Hand-over note after the visit to a nut and snack packer

They still fill bags by hand from bench scales. They want one machine that weighs portions, forms bags from film, fills and seals them: a vertical form-fill-seal bagger with a combination weigher. Other packers ask for the same, so plan for 150 machines a year. Works cost should stay near 25,000 euros.

**Output**
- 50 bags a minute at 200 mm bag length.
- Portions of 50 to 300 g, with an average overfill of at most 2 g on 200 g.
- Gusseted bags, 135 mm wide with the gussets opened flat (within 5 mm) and up to 250 mm long, each with a date code.
- Within two years they want bags 200 mm wide, holding 2 litres. A change kit is fine, but frame, film stand and cross seal must stay.

**What it meets**
- Printed heat-sealing laminate, 290 mm wide. Rolls are up to 360 mm across, weigh 27 kg and have a 75 mm core bore.
- Their infeed conveyor ends 2.8 m above the floor. Nothing of ours may reach higher, even when set for cleaning.
- Their take-away conveyor comes in from the front, 400 mm wide with its tunnel guard. Its belt is 80 mm above the floor.
- 230 V single phase, 50 Hz, 32 A.
- Air at 6.5 bar through G1/4, with 200 litres a minute (free air) to spare.

**Room**
- Floor space 2.4 x 1.8 m with doors shut.
- At most 1,000 kg with a full roll.

**Daily use**
- Two shifts in a dry, dusty room.
- Weigher parts that touch food come off every day without tools, for washing in neutral cleaner.
- One operator changes the bag format in 15 minutes without tools.
- Guarding to EN 415-3.

# The design

**What the brief fixes**

Fifty bags a minute leave 1.2 s per bag and need 50 × 0.2 = 10 m of film a minute. Height is the scarce dimension: food falls from a lip at 2.8 m to a belt at 0.08 m, and everything must stack between them. The main load is the cross seal, for which I take 1,600 N.

**Design decisions**

1. **Fourteen heads, so the next bag still has a choice.** Refilling and settling a hopper may take about 1.5 s, longer than one bag. Hoppers emptied for one bag therefore miss the next. If five are used, fourteen heads leave nine, with 126 combinations of five. Ten heads would leave five hoppers and a single combination.

2. **A ring, not a row.** Fourteen hoppers 170 mm wide in a row take 2,380 mm. Chutes at 41° from its ends need 1,190 × tan 41° = 1,030 mm of height. The ring's chute rim, at 649 mm radius, needs about 560 mm. The row would lift the top past 3.1 m.

3. **The bagger's frame carries the weigher.** A separate platform would isolate the load cells better. Its 80 mm posts would have to stand outside a machine 1,577 mm wide, making 1,737 mm of the 1,800 mm allowed, and it adds a second weldment. Instead, two saddles sit on 160 x 80 x 4 top beams. They have 3 mm clearance at each side and wide bolt holes, so the weigher can be centred on the fill tube. Jaw shocks can reach the cells; this stays open until weighing is tested with the jaws running. If they disturb it, the saddles need damping mounts.

4. **The gate drives stay clear of a hopper while it weighs.** Each gate has a spring and a roller. A stepper turns an eccentric with 17 mm throw once to open and shut it, about 28°. At rest, cam and roller are more than 4 mm apart. One module holds a head's two motors, load cell and electronics. At 14 × 150 = 2,100 housings and 4,200 cams a year, both are die-cast in aluminium A380. This serves the cost aim, since milling the deep housing from solid would waste most of the block.

5. **Tuned troughs.** Magnets shake the cone and 14 troughs at 50 Hz on spring-steel leaves 1.3 mm thick. Rubber mounts reduce the vibration that reaches the cells. The estimated resonances, 55 Hz for the troughs and 53 Hz for the cone, are still to be tested.

6. **Belts pull the film; the jaws stay at one height.** Jaws that draw the bag down need 250 mm of vertical stroke. The inlet funnel already reaches 2,755 mm when it is lifted off for washing, so only 45 mm remains. Two belts press on flats of the fill tube. Each servo gives 1.27 × 5 = 6.35 N·m, or 133 N at the 47.7 mm pitch radius, before losses.

7. **The bag width sets the tube.** An 85 mm tube gives π × 85 / 2 = 133.5 mm. The doubly curved collar is an investment casting in stainless steel. The brass seam bar is 330 mm long, so one press covers a 250 mm bag. The tube ends 113 mm above the jaws, leaving room for gusset blades to tuck the film.

8. **One crank closes both jaws.** An air cylinder for 1,600 N needs a 63 mm bore. Over 120 mm, out and back, at 7.5 bar absolute, it uses 5.6 litres per bag, or 280 a minute: too much. One 1.5 kW servo with a 20:1 gearbox drives both jaws by two links, which saves a second servo.
   - Two 40 mm cushion cylinders set the force: 2 × 1,257 mm² × 0.65 MPa = 1,630 N. At 6 bar it is only 1,508 N, so 50 mm cylinders must replace them unless tests show good seals.
   - At contact the crank is about 10° from dead centre and needs 2 × 1,600 N × 0.012 m = 38 N·m. The gear motor gives 143 N·m before losses.
   - The front beam carries 800 N × 168 mm = 134 N·m. At a ram's bore, 34 x 35 mm of aluminium remains, so the stress is 19 MPa.
   - The jaws are P20 steel. Between rams 224 mm apart, the hot front jaw grows 224 × 0.000012 × 180 = 0.5 mm; a long socket allows 0.8 mm.

9. **The belts must not jerk the heavy roll.** A dancer stores about 430 mm of film, more than one bag. Two sensors at it start and stop the unwind motor, which turns the roll at 190 / 3 = 63 rpm. Even at a diameter of 75 mm that delivers 14.9 m a minute.

10. **Format change from the front.** The operator opens the doors, pulls a pin, swings the seam sealer aside and undoes two knobs. The forming set lifts 3 mm out of its 2 mm seats, passes under the weigher's spout with about 1 mm to spare and comes forward.

11. **Closed in use, open for cleaning.** Hoppers and chutes hook on, toggle latches hold the discharge funnel, and star knobs hold the inlet funnel. The front doors are 8 mm polycarbonate. They and the left side door have coded switches. The side door and the cabinet have key locks; other covers are screwed, except the unwind's gear lid, which a hand knob holds. An emergency stop or an open switched door cuts drive torque and vents the air.

**How it is made**

- Frame: sawn stainless tube, welded. Covers and cabinet: laser-cut and folded stainless sheet.
- Hoppers: 1.2 mm stainless, laser-cut, bent or rolled, welded and polished. Troughs and gates: folded from 1.5 mm.
- Cone, drum and funnels: spun stainless.
- Jaw beams, carriages and forming plates: milled aluminium, painted or anodised.
- Trough vibrator bases: sand-cast steel, milled at the sole and the seats. Their heads: investment-cast stainless.
- Knife: D2 steel, laser-cut, hardened and ground.
- Boots and cell diaphragms: moulded silicone and EPDM.

**What is bought**

Servo gear motors, steppers, load cells, magnets, cylinders, valves, ball bushings, bearings, belts, heaters, guide rollers, the air shaft, the date coder, switchgear, latches and feet.

**Order of assembly**

1. Weld the frame and fit the feet.
2. Build jaws, crank drive, belts and gusset units on the table; bring it in from the front.
3. Fit the roller deck with the coder, then the unwind stand.
4. Weld the weigher's body; add vibrators and actuators, lower it between the beams, centre, shim and bolt it.
5. Hang chutes, troughs and hoppers; add cone and inlet funnel.
6. Slide in the forming set and fit the seam sealer.
7. Hang doors and cabinet, then finish wiring and hoses.

**Check against the brief**

- **50 bags a minute:** to be tested. Jaw motion takes 0.3 s at full speed and a 200 mm pull 0.2 s at 1 m/s, leaving 0.7 s to seal and cut.
- **Portions and 2 g overfill:** to be tested. A 10 kg cell with 3,000 divisions has 3.3 g steps in its class, so small portions depend on zeroing and filtering. If these don't suffice, cells of smaller range must be fitted.
- **Bag:** met by size; 133.5 mm wide (135 ± 5 mm asked) with the gussets opened flat, up to 250 mm long, with date coder. The gussets' shape is to be tested.
- **200 mm bags later:** open. The parts that must stay are wide enough: jaws are 276 mm long, the knife 240 mm, and the shaft grips 470 mm. The jaws can open to 150 mm for the 127 mm sleeve; the bag length for 2 litres is still to be worked out. The kit needs a forming set, shorter gusset blades and a set-back seam bar; room for its larger collar before the film rollers is still to be laid out.
- **Film roll:** met; the shaft grips 75 mm cores, its cheeks leave 540 mm for the 290 mm width, and a 360 mm roll clears the dancer's roller by 42 mm.
- **2.8 m limit:** met; 2,659 mm, or 2,755 mm while the funnel is lifted off its posts.
- **Take-away:** met in width, to be tested in height; 750 mm is free between the front feet for the 400 mm tunnel. A 250 mm bag standing on the belt reaches 330 mm. The door cable under the table bearer hangs to 349 mm, so the tunnel's roof and the bag's play share only 19 mm. The buyer must confirm a roof that thin, or bags must travel flat.
- **Floor space:** met; 2,030 x 1,580 mm of 2,400 x 1,800 mm.
- **1,000 kg:** met on paper; 800 kg plus 27 kg of film. My sum of the pieces runs about 50 kg higher, so it must be weighed.
- **Electricity:** met in watts; rated units total 4.8 kW, or 21 A of 32 A. The 5.6 kW rating is 24 A. The drives' rectifiers draw more current, so the makers' input figures must be added up.
- **Air:** met by calculation. Knife, seam and gusset cylinders use 1.15 litres per bag, or 57 a minute. Filling their hoses roughly doubles that, to about 115 of the 200 litres.
- **Washing without tools:** missed for 14 troughs and the cone; each has one M8 bolt. A hand clamp must replace each bolt; its mass shifts the resonance, so the leaves must be tuned again. The discharge funnel comes off by hand, but only downward, so the forming set must come out first. Neutral cleaner doesn't attack these parts' 304 stainless.
- **Format change in 15 minutes:** missed for a change to 200 mm bags, as gusset blades and seam bar are screwed on. The blades need holders released by hand, the seam sealer a set-back position locked by hand, and the film's mark sensor, now held by a set screw, a hand knob and a free way along its bar; all are still to be worked out. The forming set alone, about 22 kg, needs no tools; its time, and the 1 mm under the spout on a welded frame, are to be tested. Welding can use up that 1 mm, so shims must set the weigher's height; 22 kg at arm's length needs a slide.
- **EN 415-3:** to be assessed. The jaws are only 88 mm above the open outlet, so the customer's tunnel must close that way. The gear lid opens by hand and has no switch. Tunnel and lid must each get a coded switch in the doors' safety chain, and the tunnel's length must be worked out from the reach distances in ISO 13857. The tunnel's roof stays at least 415 − 349 = 66 mm below the outlet, and a hand gets in there from beside it, so a fixed skirt must hang from the outlet down to that roof. Jaws and seam bar stay hot behind opened doors and need heat shields and warning signs.
- **Two shifts in dust:** to be tested. Boots, cell diaphragms and the cabinet's filters are there to keep dust out.
- **25,000 euros:** not costed. The die castings and the single jaw servo serve it. All pieces and bought units must be priced before release.

Other trade-offs: the hoppers hold about 1.6 litres by estimate, more than these bags need, which costs diameter. The troughs suit 50 Hz only. Roll and shaft together weigh 32 kg, so changing film needs two people or a lift. A roll lift must go with each machine, which adds to its cost. It must also carry the film for 200 mm bags: with today's 23 mm for the seam that is 2 × 200 + 23 = 423 mm wide, so a full roll weighs 27 × 423 / 290 = 39 kg, or 44 kg with the shaft. The guide rods need grease weekly.

I have not yet drawn these changes into the model below. I won't release it before tunnel and gear lid are switched, the tunnel's length is settled, the outlet has its skirt, the roll lift is chosen, jaws and seam bar have their heat shields and warning signs, the forming set has its slide, everything is priced, and troughs and cone come off by hand; the blade holders, the sealer's second position and the mark sensor's knob can wait for the 200 mm kit.

design.py (build123d, millimetres) builds the pieces and their assembly, and ends with product, the parts list, where each made piece names the folder of its shop programs. Its other words: bodies: what moves as one, the first standing still; joins: how the copies of a body hold; joints: a tree, each at 0 in the pose drawn; stops: copies that meet at the end of a range; loops: pins that close a linkage; couples: gears, screws, belts and cables; followers: pushed along until they touch; springs: their two ends; order: each copy with the way it comes from, and how far; show: about six seconds of the product at work; yearly: how many are made in a year; spec: the ratings, loads, sizes and flows of such a product; drives: what moves each axis; tools: tool points with their payload; harnesses: wires and cables with their ends, holds and runs, cut to length. Part 1 of 8:

FILE: design.py
"""A 14-head combination weigher on a vertical form-fill-seal bagger. The origin is on the floor under the fill tube."""

from collections import defaultdict
from contextlib import contextmanager
from math import acos, asin, atan2, ceil, copysign, cos, degrees, hypot, pi, radians, sin, sqrt, tan

from build123d import *


HEIGHT = 2659
SKIN = 1.5  # covers, cabinet, chutes, troughs and gates
SIDES = (1, -1)  # right, left
CLEAR = {3: 3.4, 4: 4.5, 5: 5.5, 6: 6.6, 8: 9, 10: 11, 12: 13.5}  # ISO 273 medium
COARSE = {3: 0.5, 4: 0.7, 5: 0.8, 6: 1, 8: 1.25, 10: 1.5, 12: 1.75, 16: 2, 20: 2.5}  # ISO 261
KEYS, KEY_PLAY, HUB_FIT = {15: (5, 2), 16: (5, 2), 32: (10, 3)}, 0.3, 0.015  # DIN 6885: width, and height over the shaft; hubs H7

# Frame
TUBE, TUBE_WALL, RAIL_WALL, LEG_WALL, SILL_WALL = 80, 3, 4, 4, 1.5
POST_X, FRONT_Y, REAR_Y, FRAME_TOP = 435, -220, 680, 1605
INNER_X, OUTER_X = POST_X - TUBE / 2, POST_X + TUBE / 2
FRONT_FACE, REAR_FACE, MIDDLE_Y = FRONT_Y - TUBE / 2, REAR_Y + TUBE / 2, (FRONT_Y + REAR_Y) / 2
SIDE_SPAN = REAR_Y - FRONT_Y - TUBE
LEG_D, LEG_Z, FRONT_POST_Z, REAR_POST_Z, POST_PLATE = 76, 100, 255, 120, 12
ROOF_T, ROOF_GAP, ROOF_TIP_X, ROOF_END_Y, ROOF_NOTCH, LATCH_NOTCH = 3, 5, 60, 100, 10, 38  # notches: their depth, at a rib and at a latch's hook
LOW_RAIL_Z, MID_RAIL_Z, TOP_BEAM_H, SILL_W, SILL_H = 295, 968, 160, 40, 100
BAY_TOP = MID_RAIL_Z + TUBE / 2
FOOT_D, FOOT_PAD, FOOT_THREAD = 120, 12, 20
TABLE_Z, TABLE_T, BEARER_H, BEARER_WALL, BEARER_Y, TABLE_SCREW_X = 395, 20, 40, 5, (FRONT_Y, REAR_Y), (-320, 320)
TABLE_TOP = TABLE_Z + TABLE_T

# Weigher body. A head is drawn with x outward and y along the ring.
HEADS = 14
PITCH = 360 / HEADS
BODY_R, BODY_T, BODY_Z, FLOOR_T = 322, 4, 1776, 5  # BODY_R: to the flats
DECK_Z, DECK_T, DRUM_R, DRUM_TOP = 2110, 8, 345, 2238
DRUM_SCREWS = (90, 210, 330)
HATCH_D, HATCH_CIRCLE, MAIN_BOARD, MAIN_BOARD_T, MAIN_BOARD_HOLES, STANDOFF = 280, 304, (220, 168), 2.4, (208, 148), 10
HATCH_SEAL, HATCH_GAP = 3, 2  # the gasket's free and squeezed thickness
FLOOR_HOLE_R, FLOOR_GLANDS, FLOOR_EARTH = 270, {25: PITCH / 2 + 6, 12: -90 - PITCH}, (200, 0)  # glands: thread and angle
TIE_ROD, TIE_RING_Z, TIE_RING_BEND, LEAD_HOLE = 6, 2052, 250, 40  # LEAD_HOLE: in the deck, for a magnet's cable
TIE_RING_R = BODY_R - BODY_T - TIE_ROD / 2
LEG_SLOT_R, LEG_SLOT_Z = 335, (1545, 1650)  # the supply passes the chute in it
LEG_SEAMS, LEG_T = (3, 4, 10, 11), 10  # seams count from the front
SADDLE, SADDLE_BOLT_Y = (80, 120, 8, 320), (-135, 135)  # angle: width, height, wall, length
SADDLE_X, SADDLE_HOLE = INNER_X - 3, 12  # the saddles hang clear of the beams, and their wide holes let the weigher be centred

# Collecting chute
RIM_R, RIM_Z, RIM_D, RIM_BEND, RIM_GAP, CHUTE_SLOPE, CHUTE_END_Z, SEAM_GAP = 649, 1857, 10, 25, 0.5, 41, 1524, 11
RING_Z, RING_T, RING_R = 1530, 6, 306
LATCH_SEAMS, LATCH_Z, LATCH_BASE, LATCH_LEVER, LATCH_GRIP, LATCH_ROD = (2, 5, 9, 12), 1665, (70, 26, 20), (160, 30), 56, 6  # base: length, width, height; lever: its tip
FUNNEL_R, SPOUT_R, SPOUT_Z = 281, 54, 1344

# Hoppers, in x and z from the gate's pivot
PIVOT_R, FEED_Z, WEIGH_Z = 500, 2125, 1935
HOPPER_T, HOPPER_BEND, HOPPER_BACK, THROAT_Z, EAR = 1.2, 10, 15, -30, 12
FEED = dict(half=72, top=(180, 173), lip=(110, -128), back=112, hanger=3)
WEIGH = dict(half=85, top=(123, 52), lip=(57, -138), back=52, hanger=4)
WING_ANGLE, WING_H = 36, 60
HOPPER_ROD, HOOK_Z, HOOK_FLAT, ROD_BEND, SPRING_EYE = 8, 40, -1, 12, 2.5  # HOOK_FLAT: x of the notches' floors
LEDGE_X, LEDGE_PLAY, UNHOOK = -1, 0.4, 4.6  # UNHOOK: the angle by which a hopper's foot is swung out before it is lifted
ROLLER_AT, ROLLER_D, ROLLER_W, GATE_PLAY, GATE_SWING = (-58, -25), 16, 14, 0.5, 30
SPRING_TAB, SPRING_D, SPRING_WIRE, SPRING_COILS, SPRING_FREE, SPRING_OUT = (72, -20), 16, 2, 23, 72, 11  # SPRING_OUT: from the hopper's side
TAIL_Y = FEED["half"] + GATE_PLAY
HANGER_X, HANGER_HALF, HANGER_TAB = -28, 22, (-62, -27)

# Actuator module, in x from the body's face and z from the lower cam
CAM_X, CAM_DROP, CAM_D, CAM_THROW, CAM_Y, CAM_W, CAM_WALL, CAM_HUB = 111, 55, 70, 17, 52, 17, 3, 15
CAM_BORE, CAM_FLAT, CAM_CORE = 8.05, 3.52, 6.6  # a slip fit on a D shaft of 8 x 7.5
ACTUATOR_Z, CAM_Z = WEIGH_Z - CAM_DROP, (0, FEED_Z - WEIGH_Z)
CASE_X, CASE_LOW, CASE_TOP, CASE_WALL, CASE_Y, CASE_DEPTH, CASE_THREAD, CASE_FILLET = 148, -75, 228, 3.5, 45, 87, 9, 0.6
OUTER_DRAFT, INNER_DRAFT, GUIDE_DRAFT, CASE_STOCK, BACK_STOCK, CASE_FLOOR = 0.6, 1.2, 0.5, 0.4, 1.6, CASE_Y - CASE_DEPTH + CASE_WALL
CASE_SCREWS, CASE_FOOT_Y, CASE_FOOT_Z, CASE_FOOT_T, CABLE_HOLE_D, CABLE_HOLE_Z = ((7, -28), (141, 132)), 62, 115, 5, 36, 140
MOTOR_PLATE_T, NEMA_SIDE, NEMA_HOLES, NEMA_PILOT = FEED["hanger"], 56.4, 47.14, 38.1  # NEMA 23
CELL, CELL_X, CELL_Z, CELL_HOLE_X, CELL_HOLE_Y, CELL_SEAT, CELL_GRIP = (130, 30, 22), 9, -68, (12, 118), 7.5, (15, 31), 6
WINDOW_GAP, DIAPHRAGM_X, DIAPHRAGM_DEPTH = 6, CELL_X + CELL[0] + 1, 7.8  # WINDOW_GAP: round the weigh hanger's foot
BOARD_Z, BOARD_T, HEAD_BOARD, BOARD_NOTCH = 60, 1.6, (CASE_X - 2 * (CASE_WALL + CASE_FILLET), CASE_Y - CASE_FLOOR - CASE_FILLET - 0.1), (20, 11)

# Vibrators, from the middle of the base's underside
VIBRATOR_R, MOUNT_H, LEAN, STROKE = 240, 15, 20, 0.5
VIBRATOR_Z = DECK_Z + DECK_T + MOUNT_H
MOUNT_PIN, MOUNT_PIN_X, MOUNT_GRIP, CLOSE_FIT = (6, 5), 35, 12, 0.2  # the pins, and close holes for studs and screws, keep each trough's heading
LEAF_SEATS, BAR_H, HEAD_Z, BASE_W, HEAD_W = (-55, 75), 22, 72, 68, 30
LEAF_W, LEAF_T, SAND_STOCK, WAX_STOCK = 30, 1.3, 2.8, 0.5  # on their mounts, troughs and cone resonate at 55 and 53 Hz, just over the mains
LEAF_HOLES = HEAD_Z / cos(radians(LEAN))
CORE_W, CORE_L, CORE_STACK, CORE_LIMB, CORE_YOKE = 48, 32, 20, 16, 8  # laminations EI 48
COIL, MAGNET_SEAT, MAGNET_Z, MAGNET_GAP, MAGNET_GRIP = (35, 31, 22.5), -25, 41, 1.3, 10
MAGNET_L = CORE_L + MAGNET_GAP + CORE_YOKE
STEM_X, STEM_L, STEM_R, STEM_HOLES, BOOT_GAP = 5, 64, 5, 40, 7.5
CENTRE_D, CENTRE_LEAF_R, CENTRE_STEM_D, CENTRE_LEAVES, CENTRE_MOUNT_X = 170, 60, 30, (0, 120, 240), 26
TROUGH_Z, TROUGH_R, TROUGH_HALF, TROUGH_FLARE, TROUGH_LAP = 2262, (150, 545), (18, 52), 48, (15, 22)
CONE_R, CONE_Z, CONE_H, CONE_SWING = 190, 2358, 58, 0.4

# Inlet funnel and its stand, which is turned by one pitch
UPRIGHT_R, UPRIGHT_D, UPRIGHT_SEAMS, OUTRIGGER, SKIRT_SLOT = 544, 20, (13, 3, 6, 10), (20, 30), 5
STAND_X, STAND_Y = UPRIGHT_R * sin(radians(2 * PITCH)), UPRIGHT_R * cos(radians(2 * PITCH))
CLAMP, CLAMP_Z, CROSSBAR, CROSSBAR_Z, CARRIER_X, CARRIER_D = (52, 32, 24), 2496, 20, 2503, 328, 25
CROSSBAR_WALL = 2
CARRIER_Z = CROSSBAR_Z - (CROSSBAR + CARRIER_D) / 2
INLET_R, INLET_Z, INLET_BAND, INLET_LIFT, LUG_T = (100, 262), (2372, 2560), 14, 120, 4
EYE_CLAMP_Z, EYE_ARM, EYE_OUT, EYE_DROP, SIGHT_HOLE, REFLECTOR_FACE = CLAMP_Z - CLAMP[2], 100, 74, 32, 32, (-48, 12)
EYE, EYE_HOLES, REFLECTOR_Y, REFLECTOR_TOP, REFLECTOR_Z = (42, 48.5, 15.6), ((17, 18.5), (-17, -18.5)), 100, 2580, 2540
EYE_PLUG = (-EYE[0] / 2 - 11, 8, EYE[2] / 2)

# Doors and covers
HINGE_X, KNUCKLE_D, LEAF, DOOR_Z, DOOR_H, DOOR_SWING = 457, 10, (24, 2), 360, 1250, 100
HINGE_Y = FRONT_FACE - KNUCKLE_D / 2
STILE_T, STILE_X, DOOR_FACE, PANE_T, PANE_LAP, DOOR_GAP = 2, 359, -393, 8, 43, 4
DOOR_BAR, DOOR_BAR_BEND, DOOR_BAR_IN = 15, 30, 16  # DOOR_BAR_IN: from the pane's upper and lower edge to the bar's middle
PANE_Y = DOOR_FACE + STILE_T + PANE_T  # its inner face
PANE_SCREW_X, HANDLE_X, HANDLE_Y, HANDLE_Z, HANDLE_D, HANDLE_L, HANDLE_POSTS = 40, 73, -435, 976, 28, 478, 314
APRON_Y, APRON_X, APRON_Z, APRON_T = -364, (180, 320), (362, 424), 4  # it bows out round the falling bags
SWITCH_X, SWITCH, SWITCH_HOLES = 55, (60, 22, 24), (-20, 20)
SWITCH_Z = APRON_Z[1] + SWITCH[2] / 2
COVER_SCREW_Z, REAR_SCREW_X, REAR_COVER_T, AIR_UNIT_AT, AIR_UNIT_HOLE = (400, 1500), (-300, 300), 2, (200, 470), 30
REAR_PANE_T, REAR_PANE_X, REAR_PANE_Z, REAR_PANE_SCREW_Z, FILM_SLOT = 6, 450, (BAY_TOP + 4, 1220, FRAME_TOP - 10), 1245, (520, 20, 1200)  # slot: width, height, z
SIDE_SWITCH_Y, TARGET_PAD_T = -30, 6
LOCK_T, TONGUE_HALF, TONGUE_EDGE, TONGUE_RAMP = 3, 9, 1.2, 25  # the lock's tongue and keeper
SIDE_DOOR = dict(x=OUTER_X + 3, deep=26, y=(FRONT_FACE + 8, REAR_FACE), z=(302, 1601), lock=(-135, 880), up=-1)

# Cabinet and screen
CABINET_X, CABINET_Y, CABINET_Z, CABINET_LIP, CABINET_BOLT_Y = (OUTER_X + SKIN, 797), (-160, 440), (260, 1381), 25, (-130, 410)
CABINET_DOOR = dict(x=CABINET_X[1] + 3, deep=32, y=CABINET_Y, z=CABINET_Z, lock=(-105, 793), up=1)
BUTTON_X, BUTTON_Z, MAINS_X, MAINS_Z = (565, 639, 713), 1255, (552, 637, 722), 845  # MAINS_X: buzzer, stop, isolator
FILTER, FILTER_CUT, FILTER_X, FILTER_Z, OUTLET_Z = (248, 222), (224, 198), 639, 425, 1230
GLAND_Z, SUPPLY_GLAND, CABINET_EARTH, STRIP_Y, STRIP_PITCH, STRIP_CUT = 375, (700, 330), (640, 380), 156, 52, (452, 36)
STRIP_BORES = {"doors": 6, "heaters": 12, "weigher": 15.5, "deck": 9.5, "valves": 7, "belts": 16, "jaw motor": 23, "jaw encoder": 23, "unwind": 13.5}
FRAME_EARTH_Y, DOOR_EARTH, BOND_MOUNT = 330, (380, 330), (700, 390)
PANEL_X, PANEL_T, PANEL_Y, PANEL_Z = CABINET_X[0] + SKIN + 15, 2.5, (-105, 385), (420, 1340)
PANEL_BAR_W, DOOR_SEAL = 20, (10, 4.5)  # the seal: width and free height
RAIL_Y, RAIL_Z, RAIL_L, DRIVE_Z, DRIVE_Y, DRIVE_HOLE = 118, (1205, 995, 500), 440, 735, (280, 180, 120), 90
DUCT, DUCT_Z, DUCT_PITCH, RISER_DUCT_Y, TERMINAL_PITCH = (40, 60), (1315, 1095, 895, 575), 40, 360, 6
CABINET_END, BOW, BOW_BEND, BOW_AT, PORT_AT = 2, (150, 24, 6), 9, (570, -30), (600, -70)
SWIVEL_X, SWIVEL_Y, SWIVEL_D, SWIVEL_BORE, SWIVEL_FOOT, SWIVEL_HOLE, SWIVEL_BRAKE_Z, SWIVEL_SWING = 711, -100, 70, 34, 12, 27, 16, 60
SWIVEL_GROOVE, SWIVEL_ARC = (16, 7, 22.5), SWIVEL_SWING + 3.5  # its ends' diameter, width and floor radius
SCREEN_BOX, SCREEN_X, SCREEN_Z, SCREEN, SCREEN_RISE, SCREEN_FRONT, SCREEN_EDGE = (280, 62, 205), 757, 1440, (240, 150), 10, 5, 5

# Cross jaws, drawn open
JAW_Z, JAW, JAW_OPEN, INSULATOR_T, RAM_X, REAR_JAW_SCREW_X = 525, (276, 40, 44), 60, 8, 112, 80
RAM_BUSH, RAM_SPIGOT, RAM_SOCKET, RAM_PIN_Y, RAM_SLOT, JAW_GROWTH = (20, 26, 30), 12, 10, 4.5, 5, 0.8  # JAW_GROWTH: room at the left ram; at 200 C the jaw needs 0.5
JAW_ROD_X, JAW_ROD_D, JAW_BEAM, ROD_BLOCK_Y, ROD_SOCKET = 280, 25, (620, 60), (-2, 275), 10
FRONT_BEAM_Y, REAR_BEAM_Y = (-155, -120), (JAW_OPEN + JAW[1] + INSULATOR_T, 172)
CRANK_Y, CRANK_R, LINK_L, LINK_T, PIN_D, CRANK_RANGE = 275, 50, 130, 16, 16, (-90, 20)
LINK_REACH = sqrt(LINK_L ** 2 - CRANK_R ** 2)
YOKE_Y, LEDGE_Z = (CRANK_Y + LINK_REACH - 17, CRANK_Y + LINK_REACH + 38), JAW_Z - LINK_T / 2 - 0.1
GEAR_PLATE_Z, GEAR_PLATE_T, RISER, RISER_X, RISER_Y, GEAR_WELL = 457, 15, (252, 192), 105, 65, 85  # GEAR_WELL: half the opening that the gear motor hangs in
CRANK_WALL_Y, LINK_SLOT_X, GUARD_GAP = 195, (-20, 45), 3
BAG_OUTLET, OUTLET_WALL, OUTLET_LAP, LOOP_SLOT = (250, 160), 45, 3, (198, -190)  # LOOP_SLOT: its corner, for the heaters' leads
CRANK_GUARD_X, CRANK_GUARD_Y, CRANK_GUARD_Z, CRANK_GUARD_SCREW, GUN_HOLE = 325, 530, 570, (250, 588), 16
KNIFE, KNIFE_Y, KNIFE_STROKE, KNIFE_PLATE, CUSHION, HEATER_D, HEATER_AT = (240, 23, 2), -62, 25, (108, 50, 8), 10, 10, (14, 11)
OVERTRAVEL = 2  # the jaws meet this far before dead centre, and push the cushion cylinders back
ROD_BLOCK_HOLES, GUARD_HOLES, JAW_PROBE, REAR_GRIP = (-18, 18), ((60, 20), (-60, 20)), (JAW[0] / 2, 30, 12), 22
JAW_CUTOUT, CUTOUT_H, PROBE_H, HEATER_CAP, BEAM_TIE_X = (JAW[0] / 2, 30, -12), 13, 18, 6, 215
HEATER_PLAY, KEEPER_IN, KEEPER_L = 0.04, 10, 5  # a set screw bears on each cartridge's cold end
JAW_FLANGE, BELT_FLANGE, UNWIND_FLANGE = (130, 10), (70, 6), (104, 10)  # of the gear motors: hole circle and thickness
JAW_SPIGOT, BELT_SPIGOT = 110.03, 50.03  # their seats, H7
SERRATION = [(0.05 + 0.75 * tan(radians(30)) * (-1) ** k, 1.5 * (9.5 - k)) for k in range(20)]  # y and z of its roots and tips
KNIFE_SLOT, KNIFE_BEVEL, KNIFE_FORK, KNIFE_PIN_Y = (28, 2.6), 15, 12, 4.5
LM25, LM20, ROD_BLOCK_R, CARRIAGE_BLOCK_R = (25, 40, 59), (20, 32, 80), 30, 22  # R: from the rod to the face with the grease nipple

# Cheeks, pull belts and gusset tuckers, drawn open
CHEEK_X, CHEEK_T, CHEEK_Y, CHEEK_BOLT_Y, FORMER_Z = 345, 15, (-110, 160), (-80, 130), 1043
BULKHEAD_Y, BULKHEAD_T, BULKHEAD_Z, BULKHEAD_SCREW_Z = CHEEK_Y[1], 10, 570, (620, 900)
BELT_X, PULLEY_Z, BELT_SPAN, BELT_W, BELT_T, PULLEY_TEETH = 141, 928, 225, 32, 7, 30
PULLEY_D = PULLEY_TEETH * 10 / pi - 1.85  # T10
CARRIAGE_Y, CARRIAGE_T, CARRIAGE_W, SLIDE_Y, SLIDE_Z, SLIDE_D = 24, 12, 80, 94, (985, 803), 20
PRESSER_D, PRESSER_Z, PUSH_Z, BLOCK_HOLES, SHAFT_END = 36, (-70, -112.5, -155), 706, (-14, 14), 37
GUSSET_Z, GUSSET_X, GUSSET_STROKE, GUSSET_HOLES, GUSSET_RODS = 610, (93, 218), 30, (135, 175), (-13, 13)
BLADE_X, BLADE_HOLE_Y = GUSSET_X[0] - 11, -3

# Forming set and seam sealer
FILL_D, FILL_END, FORMER_PLATE, FORMER_POST_X, FORMER_KNOB, TOP_PLATE_Z, TOP_PLATE = 85, 660, (650, 190, 20), 238, (300, 0), 1314, (524, 150, 25)
FILL_WALL, TUBE_FLANGE_T, THROAT_H, THROAT_ANGLE = 3, 8, 4, 82
FLAT_R, FLAT_TOP, ANVIL_W = 41, 1030, 14  # the tube's flats, for both belts and for the seam's backing strip
SPREADER_D, SPREADER_Y, SPREADER_Z, SPREADER_BEND = 4, 14, (575, 685), 8
REGISTER, REGISTER_PLAY, FORMER_POST_D = 2, 0.1, 28  # the seats that locate tube, posts and collar, and the set on its brackets
COLLAR_BORE, COLLAR_TOP, COLLAR_DROP, COLLAR_FLANGE, COLLAR_SCREW_X, TUBE_SCREW_X = 88, 1245, 160, (206, 150, 10), 80, 66
COLLAR_FLARE, LAP_T, LAP_X = 3.5, 1.5, 9.5  # the neck opens out at the right; its two thin tips cross, and end LAP_X past the middle
COLLAR_NECK, COLLAR_ROOT, SHOULDER_T, SHOULDER_ROOT = COLLAR_BORE / 2 + 3, COLLAR_BORE / 2 + 6, 3, 7  # neck and shoulder thicken toward the edge, where they are fed
SHOULDER = ((0, 185, 1112), (15, 191, 1113), (30, 204, 1120), (45, 196, 1141), (60, 170, 1166), (75, 151, 1179), (90, 137, 1180),
            (105, 124, 1174), (120, 109, 1161), (135, 93, 1142), (150, 77, 1120), (158, 70, 1109), (165, 64, 1099))  # its rim: degrees from the rear, radius, height
BELT_STROKE = BELT_X - PULLEY_D / 2 - BELT_T - FLAT_R
SEAM_Z, SEAM_BAR, SEAM_STROKE, SEAM_CYLINDER_Z, SEAM_GUIDE_X = 859, (20, 30, 330), 20, 80, 27
ARM_SWING, ARM_PLAY, ARM_BOLT_Y, ARM_FOOT_T, HOLDER_SCREW_Z, SEAM_HEATER_Y = 115, 0.4, (-98, -58), 16, 12, -10
CATCH_X, CATCH_KNOB = -220, 28
CATCH_D, CATCH_HOLE, LAP_GAP, REST_T = 12, 12.5, 1, 25
SEAM_PROBE, SEAM_CUTOUT = [(SEAM_BAR[0] / 2, -21, z) for z in (-60, 60)]
ARM_X, ARM_Y, ARM, STRAP_T, STRAP_SCREW_X, HOLDER = 214, -165, (40, 42), 12, (105, 160), (80, 12, 218)
SEAM_FACE, HOLDER_Y = -FILL_D / 2 - SEAM_STROKE, ARM_Y + ARM[0] / 2
SEAM_CARRIER_Y = SEAM_FACE - SEAM_BAR[1] - INSULATOR_T - 12  # its front face

# Film carriage, in y and z
FILM_PLATE_T, FILM_ROLLER_D, FILM_ROLLER_L, AXLE_D = 10, 40, 720, 15
FILM_X = INNER_X - FILM_PLATE_T
DECK_ROLLERS, ARM_ROLLER, DECK_SCREW_Y = ((222, 1108), (330, 1180), (775, 1180)), (930, 880), (260, 580)
ARM_SCREWS = [(y, z) for z in (470, 860) for y in (-20, 20)]
CODER_BARS, CODER_Z = (435, 515), 1120
# The film runs from the roll over the arm's roller, down round the dancer, which stores 430 of it, and up over the deck.
DANCER_PIVOT, DANCER_L, DANCER_W, DANCER_X, DANCER_T, DANCER_SINK = (755, 620), 180, 36, 372, 10, 5
DANCER_REST, DANCER_SWING, DANCER_TRIPS, SENSOR_GAP = -43, 76, (32, 48), 1.5  # DANCER_TRIPS: the lifts at which the roll is stopped and started
ROLL_AT, ROLL, CORE_D, AIR_SHAFT = (1170, 700), (360, 290), 75, (73, 520, 470)  # the shaft: its body's diameter and length, and the leaves' length
CRADLE_X, CRADLE_T, CRADLE_RODS, CRADLE_Z, TRACKING = 270, 25, (1030, 1210), 440, 20
GEAR_MODULE, GEAR_TEETH, GEAR_X, GEAR_W, BACKLASH, GEAR_BORES, GEAR_FLAT, PINION_HUB = 2, (60, 20), 303, 16, 0.1, (24.94, 15), 11, (30, 7)
CRADLE_TOP, SADDLE_PLAY, SADDLE_LIP, GEAR_ROOM, LID_KNOB = 30, 0.2, 4, 8, (58, 17)  # from the roll's axis; GEAR_ROOM: from the pitch circle to the guard's outside
GEAR_CENTRES, GUARD_HALF = GEAR_MODULE * sum(GEAR_TEETH) / 2, GEAR_MODULE * GEAR_TEETH[0] / 2 + GEAR_ROOM
B6002, B6205 = (15, 32, 9), (25, 52, 15)

# Hoses and cables
HOSE_D, FITTING_H, LUG, TIE_HOLE, TIE_EDGE = 6, 18, 0.8, 6, 11  # TIE_EDGE: from a tie's hole to the edge or to its fellow
TABLE_X, CHUTE_X, CHUTE_Y = FILM_X - 2, 245, 95  # the table's edge, and those of its opening
EDGE_TIE_X = TABLE_X - TIE_EDGE
TABLE_TIES = {"hoses": [(-EDGE_TIE_X, y) for y in (-172, -41, 90)], "unwind": [(EDGE_TIE_X, y) for y in (580, 440)]}
JAW_TIES, BULKHEAD_TIES, LOOM_Z = {"front": (315, -70), "rear": (315, 55)}, (-330, -285, -235, -185, -45, 80, 205, 330), 650
TIE_MOUNT_H, HOSE_TIE, ROOF_MOUNT = 7, (-280, FRONT_FACE - 12), (SWIVEL_X + 45, SWIVEL_Y)
SWITCH_TIES = [(-215, -355), (-295, -325), (-380, -290)]  # on the outlet guard
HAND_HOLE_Y, CHEEK_TIE_Z, HOLDER_TIE_Z = (-60, 110), 600, -38
UNWIND_TIES = [(y, 411) for y in (1040, 940, 840)]
DANCER_TIE, REAR_STOP, REAR_STOP_TIES = (850, 510), (840, 850), [(850, 745), (850, 630)]
LADDER_X, LADDER_ROD, LADDER_BEND, LADDER_LINES = 408, 10, 15, ("heaters", "weigher", "deck", "valves", "belts")
TIE_BAR, TIE_BAR_EDGE, TIE_BAR_Y, TIE_PITCH = (840, 20, 5), 2, 400, 145
REAR_HOLES = {"air": (60, AIR_UNIT_AT[1]), "unwind": (365, 440)}

X, Y, Z = Vector(1, 0, 0), Vector(0, 1, 0), Vector(0, 0, 1)
CUT = Mode.SUBTRACT
STAINLESS, ALUMINIUM, STEEL = "stainless steel 304", "aluminium 6061-T6", "steel C45"
PIECES = {}


# ---- The list of pieces

def title(function):
    return function.__name__.removeprefix("make_").replace("_", " ").capitalize()


def made(material=STAINLESS, finish=None, **more):
    """Lists a piece that the shop makes, under its function's name."""
    def enter(function):
        look = finish or {STAINLESS: "stainless steel", ALUMINIUM: "aluminium"}.get(material, "steel")
        PIECES[title(function)] = {"folder": function.__name__.removeprefix("make_"), "material": material, "finish": look, **more}
        return function
    return enter


def bought(sold_as, material=None, finish=None, grams=None, **more):
    """Lists a standard part or a unit, under its function's name."""
    def enter(function):
        entry = {"bought": sold_as, "material": material, "finish": finish, "grams": grams, **more}
        PIECES[title(function)] = {key: value for key, value in entry.items() if value}
        return function
    return enter


def thread(d, start, way, length, male=False, pitch=None):
    return {"male": male, "d": d, "pitch": pitch or COARSE[d], "from": list(start), "to": list(Vector(start) + way * length)}


# ---- Features. Each works on the BuildPart that is open.

def plan(z=0):
    """The plane of x and y at height z."""
    return Plane.XY.offset(z)


def front(y=0):
    """The plane of x and z at y; it looks toward -y."""
    return Plane.XZ.offset(-y)


def side(x=0):
    """The plane of y and z at x; it looks toward +x."""
    return Plane.YZ.offset(x)


def polar(r, angle, *z):
    return (r * cos(radians(angle)), r * sin(radians(angle)), *z)


def circle_of(d, count, z=0, start=45):
    return [polar(d / 2, start + 360 * k / count, z) for k in range(count)]


def corners(length, width, z=0):
    return [(a * length / 2, b * width / 2, z) for a, b in ((1, 1), (-1, -1), (-1, 1), (1, -1))]


def outline(points, plane=Plane.XY):
    """A closed sketch through (u, v) or (u, v, corner radius)."""
    with BuildSketch() as sketch:
        turn = sum(a[0] * b[1] - b[0] * a[1] for a, b in zip(points, [*points[1:], points[0]]))
        Polygon(*[tuple(p[:2]) for p in (points if turn > 0 else points[::-1])], align=None)
        for radius in sorted({p[2] for p in points if len(p) > 2}):
            fillet([sketch.vertices().sort_by_distance((*p[:2], 0))[0] for p in points if p[2:] == (radius,)], radius)
    return plane * sketch.sketch.face()


def slab(points, thickness, plane=Plane.XY, mode=Mode.ADD):
    extrude(outline(points, plane), thickness, dir=plane.z_dir, mode=mode)


def oblong(u0, u1, v0, v1, *radius):
    return [(u0, v0, *radius), (u1, v0, *radius), (u1, v1, *radius), (u0, v1, *radius)]


def mirrored(points):
    """The right half of an outline, and its left half after it."""
    return [*points, *[(-u, *rest) for u, *rest in points[::-1] if u]]


def block(x0, x1, y0, y1, z0, z1, mode=Mode.ADD):
    with Locations((x0, y0, z0)):
        Box(x1 - x0, y1 - y0, z1 - z0, align=Align.MIN, mode=mode)


def boss(d, starts, way, length, mode=Mode.ADD):
    with Locations(*[Plane(start, z_dir=way) for start in starts]):
        Cylinder(d / 2, length, align=(Align.CENTER, Align.CENTER, Align.MIN), mode=mode)


def drill(d, starts, way, depth):
    boss(d, starts, way, depth, CUT)


def turn(profile, mode=Mode.ADD):
    """Revolves a closed profile of (radius, z) about z."""
    revolve(outline(profile, Plane.XZ), Axis.Z, mode=mode)


def stepped(*steps, start=0, bore=0, lead=0.5):
    """A shaft along z of (diameter, length) steps, with a lead-in at both ends."""
    profile, z = [], start
    for d, length in steps:
        profile += [(d / 2, z), (d / 2, z + length)]
        z += length
    if lead:
        first, last = profile[0][0], profile[-1][0]
        profile = [(first - lead, start), (first, start + lead), *profile[1:-1], (last, z - lead), (last - lead, z)]
    turn([(bore / 2, start), *profile, (bore / 2, z)])


def stud(d, length):
    """The steps of a thread and its relief (DIN 76 short), from the tip."""
    relief = round(2.5 * COARSE[d] - 0.4)
    return (d, length - relief), (round(d - 1.55 * COARSE[d], 1), relief)


def hexagon(across, z, height, mode=Mode.ADD):
    slab([polar(across / sqrt(3), 60 * k) for k in range(6)], height, plan(z), mode)


def box_tube(width, height, wall, length, plane=Plane.XY):
    slab(oblong(-width / 2, width / 2, -height / 2, height / 2, 2 * wall), length, plane)
    slab(oblong(wall - width / 2, width / 2 - wall, wall - height / 2, height / 2 - wall, wall), length, plane, CUT)


def bent_rod(points, d, radius):
    """A round rod through the points, with a bend of that radius at each corner."""
    with BuildLine(mode=Mode.PRIVATE) as path:
        FilletPolyline(*points, radius=radius)
    sweep(Face(Wire.make_circle(d / 2, Plane(points[0], z_dir=Vector(points[1]) - points[0]))), path.wire())


def bend_radius(t):
    return t if t < 3 else t + 1


def strip(path, t, radius=None):
    """The section of a bent or spun sheet: one face runs along the path, and the metal lies to its left."""
    radius, spots = radius or bend_radius(t), [Vector(p) for p in path]
    lefts = [Z.cross(b - a).normalized() for a, b in zip(spots, spots[1:])]
    near, far = [], []
    for spot, before, after in zip(spots, [lefts[0], *lefts], [*lefts, lefts[-1]]):
        other, bend = spot + (before + after) * (t / (1 + before.dot(after))), before.cross(after).Z
        radii = [(), ()] if abs(bend) < 1e-9 else [(radius + t,), (radius,)][::1 if bend > 0 else -1]
        near.append((spot.X, spot.Y, *radii[0]))
        far.append((other.X, other.Y, *radii[1]))
    return near + far[::-1]


def bend(plane, a, b, angle, t, radius=None):
    """Bends a sheet that lies on the plane at its edge a-b, whose free side is on the left; a positive angle folds toward the plane's normal.
    Gives the plane of the flange, with x along the edge from a and y away from the bend."""
    radius, start, end = radius or bend_radius(t), plane.from_local_coords(tuple(a[:2])), plane.from_local_coords(tuple(b[:2]))
    along, normal = (end - start).normalized(), plane.z_dir
    centre = start + normal * (t + radius if angle > 0 else -radius)
    about = along if angle > 0 else -along
    revolve(Face(Wire.make_polygon([start, end, end + normal * t, start + normal * t])), Axis(centre, about), abs(angle))
    swing = Axis((0, 0, 0), about)
    return Plane(centre + (start - centre).rotate(swing, abs(angle)), along, normal.rotate(swing, abs(angle)))


def flange(plane, a, b, angle, length, t, radius=None):
    """A bend and a plain flange after it."""
    leg = bend(plane, a, b, angle, t, radius)
    slab(oblong(0, hypot(b[0] - a[0], b[1] - a[1]), 0, length), t, leg)
    return leg


def pan(plane, rim, angle, lengths):
    """A sheet within the rim, which runs clockwise, and a flange of each length on its edges in turn."""
    slab(rim, SKIN, plane)
    for a, b, length in zip(rim, [*rim[1:], rim[0]], lengths):
        relief = (Vector(b) - Vector(a)).normalized() * 0.5
        flange(plane, tuple(Vector(a) + relief), tuple(Vector(b) - relief), angle, length, SKIN)


def seen_on(plane, points):
    """Points given in x and z, with their radii, in the coordinates of a flange that stands square to y."""
    return [(*tuple(plane.to_local_coords(Vector(x, plane.origin.Y, z)))[:2], *radius) for x, z, *radius in points]


def at(place, way=Z, x=None):
    """A place with its z along way."""
    return Plane(origin=place, x_dir=x, z_dir=way).location


# ---- Standard parts

def make_cap_screw(d, length):
    with BuildPart() as screw:
        stepped((d, length), ({3: 5.5, 4: 7, 5: 8.5, 6: 10, 8: 13, 10: 16, 12: 18}[d], d), start=-length, lead=0.1 * d)
        hexagon({3: 2.5, 4: 3, 5: 4, 6: 5, 8: 6, 10: 8, 12: 10}[d], 0.45 * d, d, CUT)
    return screw.part


def make_button_screw(d, length):
    head, high = {3: 5.7, 4: 7.6, 5: 9.5, 6: 10.5, 8: 14}[d] / 2, 0.55 * d
    with BuildPart() as screw:
        turn([(0, -length), (d / 2, -length), (d / 2, 0), (head, 0), (0.9 * head, 0.4 * high), (0.45 * head, high), (0, high)])
        hexagon({3: 2, 4: 2.5, 5: 3, 6: 4, 8: 5}[d], 0.3 * high, high, CUT)
    return screw.part


def make_hex_bolt(d, length):
    with BuildPart() as bolt:
        boss(d, [(0, 0, 0)], -Z, length)
        hexagon({6: 10, 8: 13, 10: 16, 12: 18}[d], 0, {6: 4, 8: 5.3, 10: 6.4, 12: 7.5}[d])
    return bolt.part


def make_flange_bolt(d, length):
    with BuildPart() as bolt:
        stepped((d, length), ({6: 14.2, 8: 17.9}[d], 0.2 * d), start=-length, lead=0.5)
        hexagon({6: 10, 8: 13}[d], 0, d)
    return bolt.part


def make_set_screw(d, length):
    with BuildPart() as screw:
        stepped((d, length), start=-length, lead=0.1 * d)
        hexagon(d / 2, -d / 2, d, CUT)
    return screw.part


def nut(d, across, height):
    with BuildPart() as part:
        hexagon(across, 0, height)
        drill(d, [(0, 0, 0)], Z, height)
    return part.part


def sleeve(bore, outside, length):
    with BuildPart() as part:
        stepped((outside, length), bore=bore, lead=0)
    return part.part


# ---- Frame: posts stand along z from their lower ends, side rails lie along y with +x outward, cross rails along x

def post(foot):
    low = foot + POST_PLATE
    box_tube(TUBE, TUBE, TUBE_WALL, FRAME_TOP - low)
    return low


@made()
def make_front_post():
    with BuildPart() as part:
        low = post(FRONT_POST_Z)
        drill(5, [(TUBE / 2, 0, z - low) for z in COVER_SCREW_Z], -X, TUBE_WALL)
    return part.part


@made()
def make_rear_post():
    with BuildPart() as part:
        low = post(REAR_POST_Z)
        drill(5, [(TUBE / 2, 0, z - low) for z in COVER_SCREW_Z], -X, TUBE_WALL)
        drill(6, [(-TUBE / 2, y, z - low) for y, z in ARM_SCREWS], X, TUBE_WALL)
        drill(5, [(0, -TUBE / 2, REAR_PANE_SCREW_Z - low)], Y, TUBE)
    return part.part


@made(threads=[thread(FOOT_THREAD, (0, 0, 0), Z, POST_PLATE)])
def make_post_plate():
    with BuildPart() as plate:
        slab(oblong(-TUBE / 2, TUBE / 2, -TUBE / 2, TUBE / 2, 2 * TUBE_WALL), POST_PLATE)
        drill(FOOT_THREAD, [(0, 0, 0)], Z, POST_PLATE)
    return plate.part


@made()
def make_front_leg():
    with BuildPart() as leg:
        stepped((LEG_D, FRONT_POST_Z - LEG_Z - POST_PLATE), bore=LEG_D - 2 * LEG_WALL, lead=0)
    return leg.part


@made(threads=[thread(FOOT_THREAD, (0, 0, 0), Z, POST_PLATE)])
def make_leg_plate():
    with BuildPart() as plate:
        stepped((LEG_D, POST_PLATE), bore=FOOT_THREAD, lead=0)
    return plate.part


FOOT = "stainless machine foot M20 x 110, bell 120 with pad, 2000 kg"


@bought(FOOT, STAINLESS, "chrome", 1300, threads=[thread(FOOT_THREAD, (0, 0, 66), Z, 110, True)])
def make_levelling_foot():
    with BuildPart() as foot:
        turn([(0, FOOT_PAD), (FOOT_D / 2, FOOT_PAD), (FOOT_D / 2 - 2, 28, 4), (18, 48), (14, 54), (FOOT_THREAD / 2, 54), (FOOT_THREAD / 2, 176), (0, 176)])
        hexagon(24, 54, 12)
    return foot.part


@bought(FOOT, "rubber PU", "#d9904a plastic", 160)
def make_foot_pad():
    with BuildPart() as pad:
        stepped((FOOT_D, FOOT_PAD), lead=1)
    return pad.part


@bought("ISO4032 M20", finish="stainless steel")
def make_foot_nut():
    return nut(FOOT_THREAD, 30, 18)


def side_member(width, height, wall):
    box_tube(width, height, wall, SIDE_SPAN, front(SIDE_SPAN / 2))


def both_ends(ys):
    """Places along a side member, which is drilled alike for the right and the left."""
    return sorted({s * (y - MIDDLE_Y) for y in ys for s in SIDES})


@made()
def make_side_rail():
    with BuildPart() as rail:
        side_member(TUBE, TUBE, RAIL_WALL)
        drill(8, [(TUBE / 2, y - MIDDLE_Y, 0) for y in CABINET_BOLT_Y], -X, RAIL_WALL)
        drill(6, [(TUBE / 2, FRAME_EARTH_Y - MIDDLE_Y, 0)], -X, RAIL_WALL)
        drill(8, [(-TUBE / 2, y, 0) for y in both_ends(DECK_SCREW_Y)], X, RAIL_WALL)
    return rail.part


SIDE_SWITCH_X = SIDE_DOOR["x"] + SIDE_DOOR["deep"] - SKIN - TARGET_PAD_T - SWITCH[1]  # its face


@made()
def make_switch_rail():
    """The low rail at the left, which carries the side door's switch."""
    with BuildPart() as rail:
        side_member(TUBE, TUBE, RAIL_WALL)
        drill(4, [(SIDE_SWITCH_X - SWITCH[1] / 2 - POST_X, MIDDLE_Y - SIDE_SWITCH_Y + y, TUBE / 2) for y in SWITCH_HOLES], -Z, 2 * RAIL_WALL)
    return rail.part


@made()
def make_top_beam():
    """A saddle of the weigher is bolted down on it."""
    with BuildPart() as beam:
        side_member(TUBE, TOP_BEAM_H, RAIL_WALL)
        drill(8, [(0, y, TOP_BEAM_H / 2) for y in both_ends(SADDLE_BOLT_Y)], -Z, RAIL_WALL)
    return beam.part


@made()
def make_side_sill():
    with BuildPart() as sill:
        side_member(SILL_W, SILL_H, SILL_WALL)
        drill(4, [(0, 0, -SILL_H / 2)], Z, SILL_WALL)  # drain
    return sill.part


@made()
def make_cross_rail():
    with BuildPart() as rail:
        box_tube(TUBE, TUBE, TUBE_WALL, 2 * INNER_X, side(-INNER_X))
        drill(5, [(x, TUBE / 2, 0) for x in REAR_SCREW_X], -Y, TUBE_WALL)
        drill(5, [(x, 0, TUBE / 2) for x in REAR_SCREW_X], -Z, TUBE_WALL)
    return rail.part


@made()
def make_table_bearer():
    with BuildPart() as bearer:
        box_tube(TUBE, BEARER_H, BEARER_WALL, 2 * INNER_X, side(-INNER_X))
        drill(8, [(x, 0, BEARER_H / 2) for x in TABLE_SCREW_X], -Z, BEARER_WALL)
    return bearer.part


LADDER_Z = (LOW_RAIL_Z + TUBE / 2, MID_RAIL_Z - TUBE / 2)


def strip_offset(line):
    return STRIP_PITCH * (list(STRIP_BORES).index(line) - len(STRIP_BORES) // 2)


def stile_y(line):
    return STRIP_Y + strip_offset(line) + LADDER_ROD


def ladder_path():
    low, top = LADDER_Z[0] + LADDER_ROD / 2, LADDER_Z[1] - LADDER_ROD / 2
    bends = [(0, stile_y(line), z) for k, line in enumerate(LADDER_LINES) for z in (low, top)[::(-1) ** k]]
    return [(*bends[0][:2], LADDER_Z[0]), *bends[1:-1], (*bends[-1][:2], LADDER_Z[1])]


@made()
def make_cable_ladder():
    """One round rod, bent to a stile for each line that comes down to the cabinet"""
    with BuildPart() as ladder:
        bent_rod(ladder_path(), LADDER_ROD, LADDER_BEND)
    return ladder.part


@made()
def make_tie_bar():
    """It carries the belt motors' cables across the bay"""
    long, wide, thick = TIE_BAR
    with BuildPart() as bar:
        slab(oblong(-wide / 2, wide / 2, -thick, 0, TIE_BAR_EDGE), long, side(-long / 2))
    return bar.part


# ---- Covers and doors

@made()
def make_right_cover():
    with BuildPart() as cover:
        slab(oblong(FRONT_FACE + 6, REAR_FACE - 6, CABINET_Z[0], FRAME_TOP - 4, 3), SKIN, side())
        drill(CLEAR[5], [(0, y, z) for y in (FRONT_Y, REAR_Y) for z in COVER_SCREW_Z], X, SKIN)
        drill(12, [(0, y, z) for y in CABINET_BOLT_Y for z in (LOW_RAIL_Z, MID_RAIL_Z)] + [(0, FRAME_EARTH_Y, LOW_RAIL_Z)], X, SKIN)
        slab(oblong(CABINET_Y[0] + 50, CABINET_Y[1] - 45, CABINET_Z[0] + 80, CABINET_Z[1] - 50, 20), SKIN, side(), CUT)  # behind the cabinet
    return cover.part


@made()
def make_rear_cover():
    with BuildPart() as cover:
        slab(oblong(2 - FILM_X, FILM_X - 2, LOW_RAIL_Z - 25, MID_RAIL_Z + 25, 3), REAR_COVER_T, front(REAR_COVER_T))
        drill(CLEAR[5], [(x, 0, z) for x in REAR_SCREW_X for z in (LOW_RAIL_Z, MID_RAIL_Z)], Y, REAR_COVER_T)
        drill(CLEAR[5], [(AIR_UNIT_AT[0], 0, AIR_UNIT_AT[1] + s * AIR_UNIT_HOLE) for s in SIDES], Y, REAR_COVER_T)
        drill(30, [(x, 0, z) for x, z in REAR_HOLES.values()], Y, REAR_COVER_T)
    return cover.part


def rear_pane_screws(y):
    return [(x, y, FRAME_TOP - TUBE / 2) for x in REAR_SCREW_X] + [(s * POST_X, y, REAR_PANE_SCREW_Z) for s in SIDES]


@made("PC", "clear")
def make_rear_pane():
    """It keeps hands from coder, belts and sealer; the film comes in through its slot"""
    (low, step, top), (wide, high, film) = REAR_PANE_Z, FILM_SLOT
    with BuildPart() as pane:
        slab(mirrored([(FILM_X - 3, low, 6), (FILM_X - 3, step, 8), (REAR_PANE_X, step, 6), (REAR_PANE_X, top, 6)]), REAR_PANE_T, front(REAR_PANE_T))
        slab(oblong(-wide / 2, wide / 2, film - high / 2, film + high / 2, 8), REAR_PANE_T, front(REAR_PANE_T), CUT)
        drill(CLEAR[6], rear_pane_screws(0), Y, REAR_PANE_T)  # wide, for the pane's growth
    return pane.part


@made()
def make_bay_cover():
    near = BULKHEAD_Y + BULKHEAD_T
    with BuildPart() as cover:
        slab(strip([(near + SKIN, -26), (near + SKIN, 0), (REAR_Y + 20, 0)], SKIN), 2 * FILM_X - 4, side(2 - FILM_X))
        drill(CLEAR[5], [(x, REAR_Y, 0) for x in REAR_SCREW_X], Z, SKIN)
        drill(CLEAR[5], [(0, near, -16)], Y, SKIN)
    return cover.part


def hinge_half(length, heading, hand, first):
    """One leaf of a continuous hinge along z, with every other knuckle; the first half holds the pin."""
    wide, thick = LEAF
    count, r = 15, KNUCKLE_D / 2
    pitch = length / count
    with BuildPart() as half:
        boss(KNUCKLE_D, [(0, 0, -length / 2)], Z, length)
        with Locations(Rot(0, 0, heading)):
            block(0.3, wide, *sorted((hand * r, hand * (r - thick))), -length / 2, length / 2)
            drill(6, [(wide - 8, -r, (k - 3.5) * length / 8) for k in range(8)], Y, KNUCKLE_D)  # for plug welds
        drill(KNUCKLE_D + 1, [(0, 0, k * pitch - length / 2 - 0.1) for k in range(first, count, 2)], Z, pitch + 0.2)
        boss(5 if first else 5.1, [(0, 0, -length / 2)], Z, length, Mode.ADD if first else CUT)
    return half.part


STILE_HEADING = -113  # of the stile's slanted face, from the hinge
FRONT_HINGE, FLAT_HINGE = f"stainless continuous hinge 48 x 2, {DOOR_H} long, for welding", "stainless continuous hinge 48 x 2, 1080 long, for welding"


@bought(FRONT_HINGE, STAINLESS, "stainless steel", 900)
def make_front_hinge_post_leaf():
    return hinge_half(DOOR_H, 180, -1, True)


@bought(FRONT_HINGE, STAINLESS, "stainless steel", 700)
def make_front_hinge_door_leaf():
    return hinge_half(DOOR_H, STILE_HEADING, 1, False)


@bought(FLAT_HINGE, STAINLESS, "stainless steel", 780)
def make_flat_hinge_fixed_leaf():
    return hinge_half(1080, 180, 1, True)


@bought(FLAT_HINGE, STAINLESS, "stainless steel", 600)
def make_flat_hinge_door_leaf():
    return hinge_half(1080, 0, -1, False)


def stile_x(y, inside=0):
    """Where the right stile's slanted face is at y; it lies against the inner side of the hinge's leaf."""
    along = Vector(polar(1, STILE_HEADING))
    start = Vector(HINGE_X, HINGE_Y) + Z.cross(along) * (KNUCKLE_D / 2 - LEAF[1] - inside)
    return start.X + (y - start.Y) * along.X / along.Y


BAY_X, BAY_Y = HINGE_X - LEAF[0] - DOOR_GAP, PANE_Y + 2  # how near roof and floor come to a shut door; their edges back the pane if it is pushed
DOOR_BAR_X, NOTCH_Y = stile_x(PANE_Y, STILE_T) - DOOR_BAR / 2, PANE_Y + DOOR_BAR + DOOR_GAP
BAY_CORNER = [(BAY_X, NOTCH_Y + (BAY_X - stile_x(NOTCH_Y, STILE_T + DOOR_GAP)) * tan(radians(STILE_HEADING)), 10), (stile_x(NOTCH_Y, STILE_T + DOOR_GAP), NOTCH_Y, 5),
              (DOOR_BAR_X - DOOR_BAR, NOTCH_Y, 3), (DOOR_BAR_X - DOOR_BAR, BAY_Y, 3)]


@made()
def make_door_stile():
    path = [(STILE_X, DOOR_FACE), (stile_x(DOOR_FACE), DOOR_FACE), (stile_x(HINGE_Y - 7), HINGE_Y - 7)]
    with BuildPart() as stile:
        slab(strip([(x - HINGE_X, y - HINGE_Y) for x, y in path], STILE_T), DOOR_H, plan(-DOOR_H / 2))
    return stile.part


PANE_SCREW_Z = (DOOR_BAR_IN, DOOR_H - DOOR_BAR_IN)
DOOR_RAIL_PATH = [(x, 0, s * (DOOR_H / 2 - DOOR_BAR_IN)) for s in SIDES for x in (10, DOOR_BAR_X)[::s]]


@made("PC", "#1b8fe0 clear")
def make_door_pane():
    """Its hinge edge lies between stile and rail. It is bedded on both in elastic glazing adhesive, and screwed through at its free corners."""
    with BuildPart() as pane:
        slab(oblong(1.5, STILE_X + PANE_LAP, 0, DOOR_H, 2), PANE_T, front(PANE_T / 2))
        drill(CLEAR[6], [(PANE_SCREW_X, -PANE_T / 2, z) for z in PANE_SCREW_Z], Y, PANE_T)
        drill(CLEAR[6], [(HANDLE_X, -PANE_T / 2, HANDLE_Z - DOOR_Z + s * HANDLE_POSTS / 2) for s in SIDES], Y, PANE_T)
        drill(4, [(SWITCH_X + x, -PANE_T / 2, SWITCH_Z - DOOR_Z) for x in SWITCH_HOLES], Y, PANE_T)
    return pane.part


@made()
def make_door_rail():
    """A square bar, bent to a U: its limbs run along the pane's top and bottom, and its back stiffens the stile against twist."""
    with BuildPart() as rail:
        with BuildLine() as path:
            FilletPolyline(*DOOR_RAIL_PATH, radius=DOOR_BAR_BEND)
        with BuildSketch(Plane(DOOR_RAIL_PATH[0], Y, X)):
            Rectangle(DOOR_BAR, DOOR_BAR)
        sweep(path=path.wire())
        drill(5, [(PANE_SCREW_X, -DOOR_BAR / 2, z - DOOR_H / 2) for z in PANE_SCREW_Z], Y, DOOR_BAR)
    return rail.part


HANDLE_FEET = [(0, 0, s * HANDLE_POSTS / 2) for s in SIDES]


@bought(f"stainless tubular handle {HANDLE_D} x {HANDLE_L} on two posts, M6", STAINLESS, "stainless steel", 620, threads=[thread(6, foot, -Y, 14) for foot in HANDLE_FEET])
def make_door_handle():
    reach = PANE_Y - PANE_T - HANDLE_Y
    with BuildPart() as handle:
        boss(HANDLE_D, [(0, -reach, -HANDLE_L / 2)], Z, HANDLE_L)
        chamfer(handle.edges().filter_by(GeomType.CIRCLE), 1)
        boss(14, HANDLE_FEET, -Y, reach)
        drill(6, HANDLE_FEET, -Y, 14)
    return handle.part


SWITCH_FACE = PANE_Y + SWITCH[1]
DOOR_SWITCH = "coded safety door switch 60 x 22 x 24 with holding magnet 30 N, 24 V, 2 OSSD"


@made()
def make_front_apron():
    """The shelf in its middle carries the door switches."""
    (knee, heel), (low, top), wall = APRON_X, APRON_Z, FRONT_FACE - APRON_T
    path, edge = [(-INNER_X, wall), (-heel, wall), (-knee, APRON_Y), (knee, APRON_Y), (heel, wall), (INNER_X, wall)], top - APRON_T - bend_radius(APRON_T)
    with BuildPart() as apron:
        slab(strip(path, APRON_T), edge - low, plan(low))
        flange(front(APRON_Y + APRON_T), (20 - knee, edge), (knee - 20, edge), -90, 24, APRON_T)
        drill(4, [(s * SWITCH_X + x, SWITCH_FACE + SWITCH[1] / 2, top) for s in SIDES for x in SWITCH_HOLES], -Z, APRON_T)
    return apron.part

@bought(DOOR_SWITCH, "PBT", "black plastic", 70)
def make_door_switch():
    long, deep, high = SWITCH
    with BuildPart() as switch:
        slab(oblong(-long / 2, long / 2, 0, deep, 2), high, plan(-high / 2))
        drill(CLEAR[4], [(x, deep / 2, -high / 2) for x in SWITCH_HOLES], Z, high)
    return switch.part


@bought("coded target with pole plate for a safety door switch, 60 x 22 x 24", "PBT", "black plastic", 60)
def make_door_target():
    with BuildPart() as target:
        slab(oblong(-SWITCH[0] / 2, SWITCH[0] / 2, -SWITCH[2] / 2, SWITCH[2] / 2, 2), SWITCH[1], front())
        drill(CLEAR[4], [(x, 0, 0) for x in SWITCH_HOLES], -Y, SWITCH[1])
        drill(8.5, [(x, 0, 0) for x in SWITCH_HOLES], -Y, 7.5)
    return target.part


@made()
def make_target_pad():
    """It is welded into the side door"""
    long, _, high = SWITCH
    with BuildPart() as pad:
        slab(oblong(-long / 2, long / 2, -high / 2, high / 2, 3), TARGET_PAD_T, front())
        drill(4, [(x, 0, 0) for x in SWITCH_HOLES], -Y, TARGET_PAD_T)
    return pad.part


def pan_door(size):
    """A folded pan with its outer face on z = 0 and its rim toward -z; x runs along the machine's y."""
    long, high = [(b - a) / 2 - 2 * SKIN for a, b in (size["y"], size["z"])]
    with BuildPart() as door:
        pan(plan(-SKIN), oblong(-long, long, -high, high)[::-1], -90, [size["deep"] - 2 * SKIN] * 4)
        drill(19.2, [(size["lock"][0] - sum(size["y"]) / 2, size["up"] * (size["lock"][1] - sum(size["z"]) / 2), 0)], -Z, SKIN)
    return door.part


@made()
def make_side_door():
    return pan_door(SIDE_DOOR)


@made()
def make_cabinet_door():
    return pan_door(CABINET_DOOR)
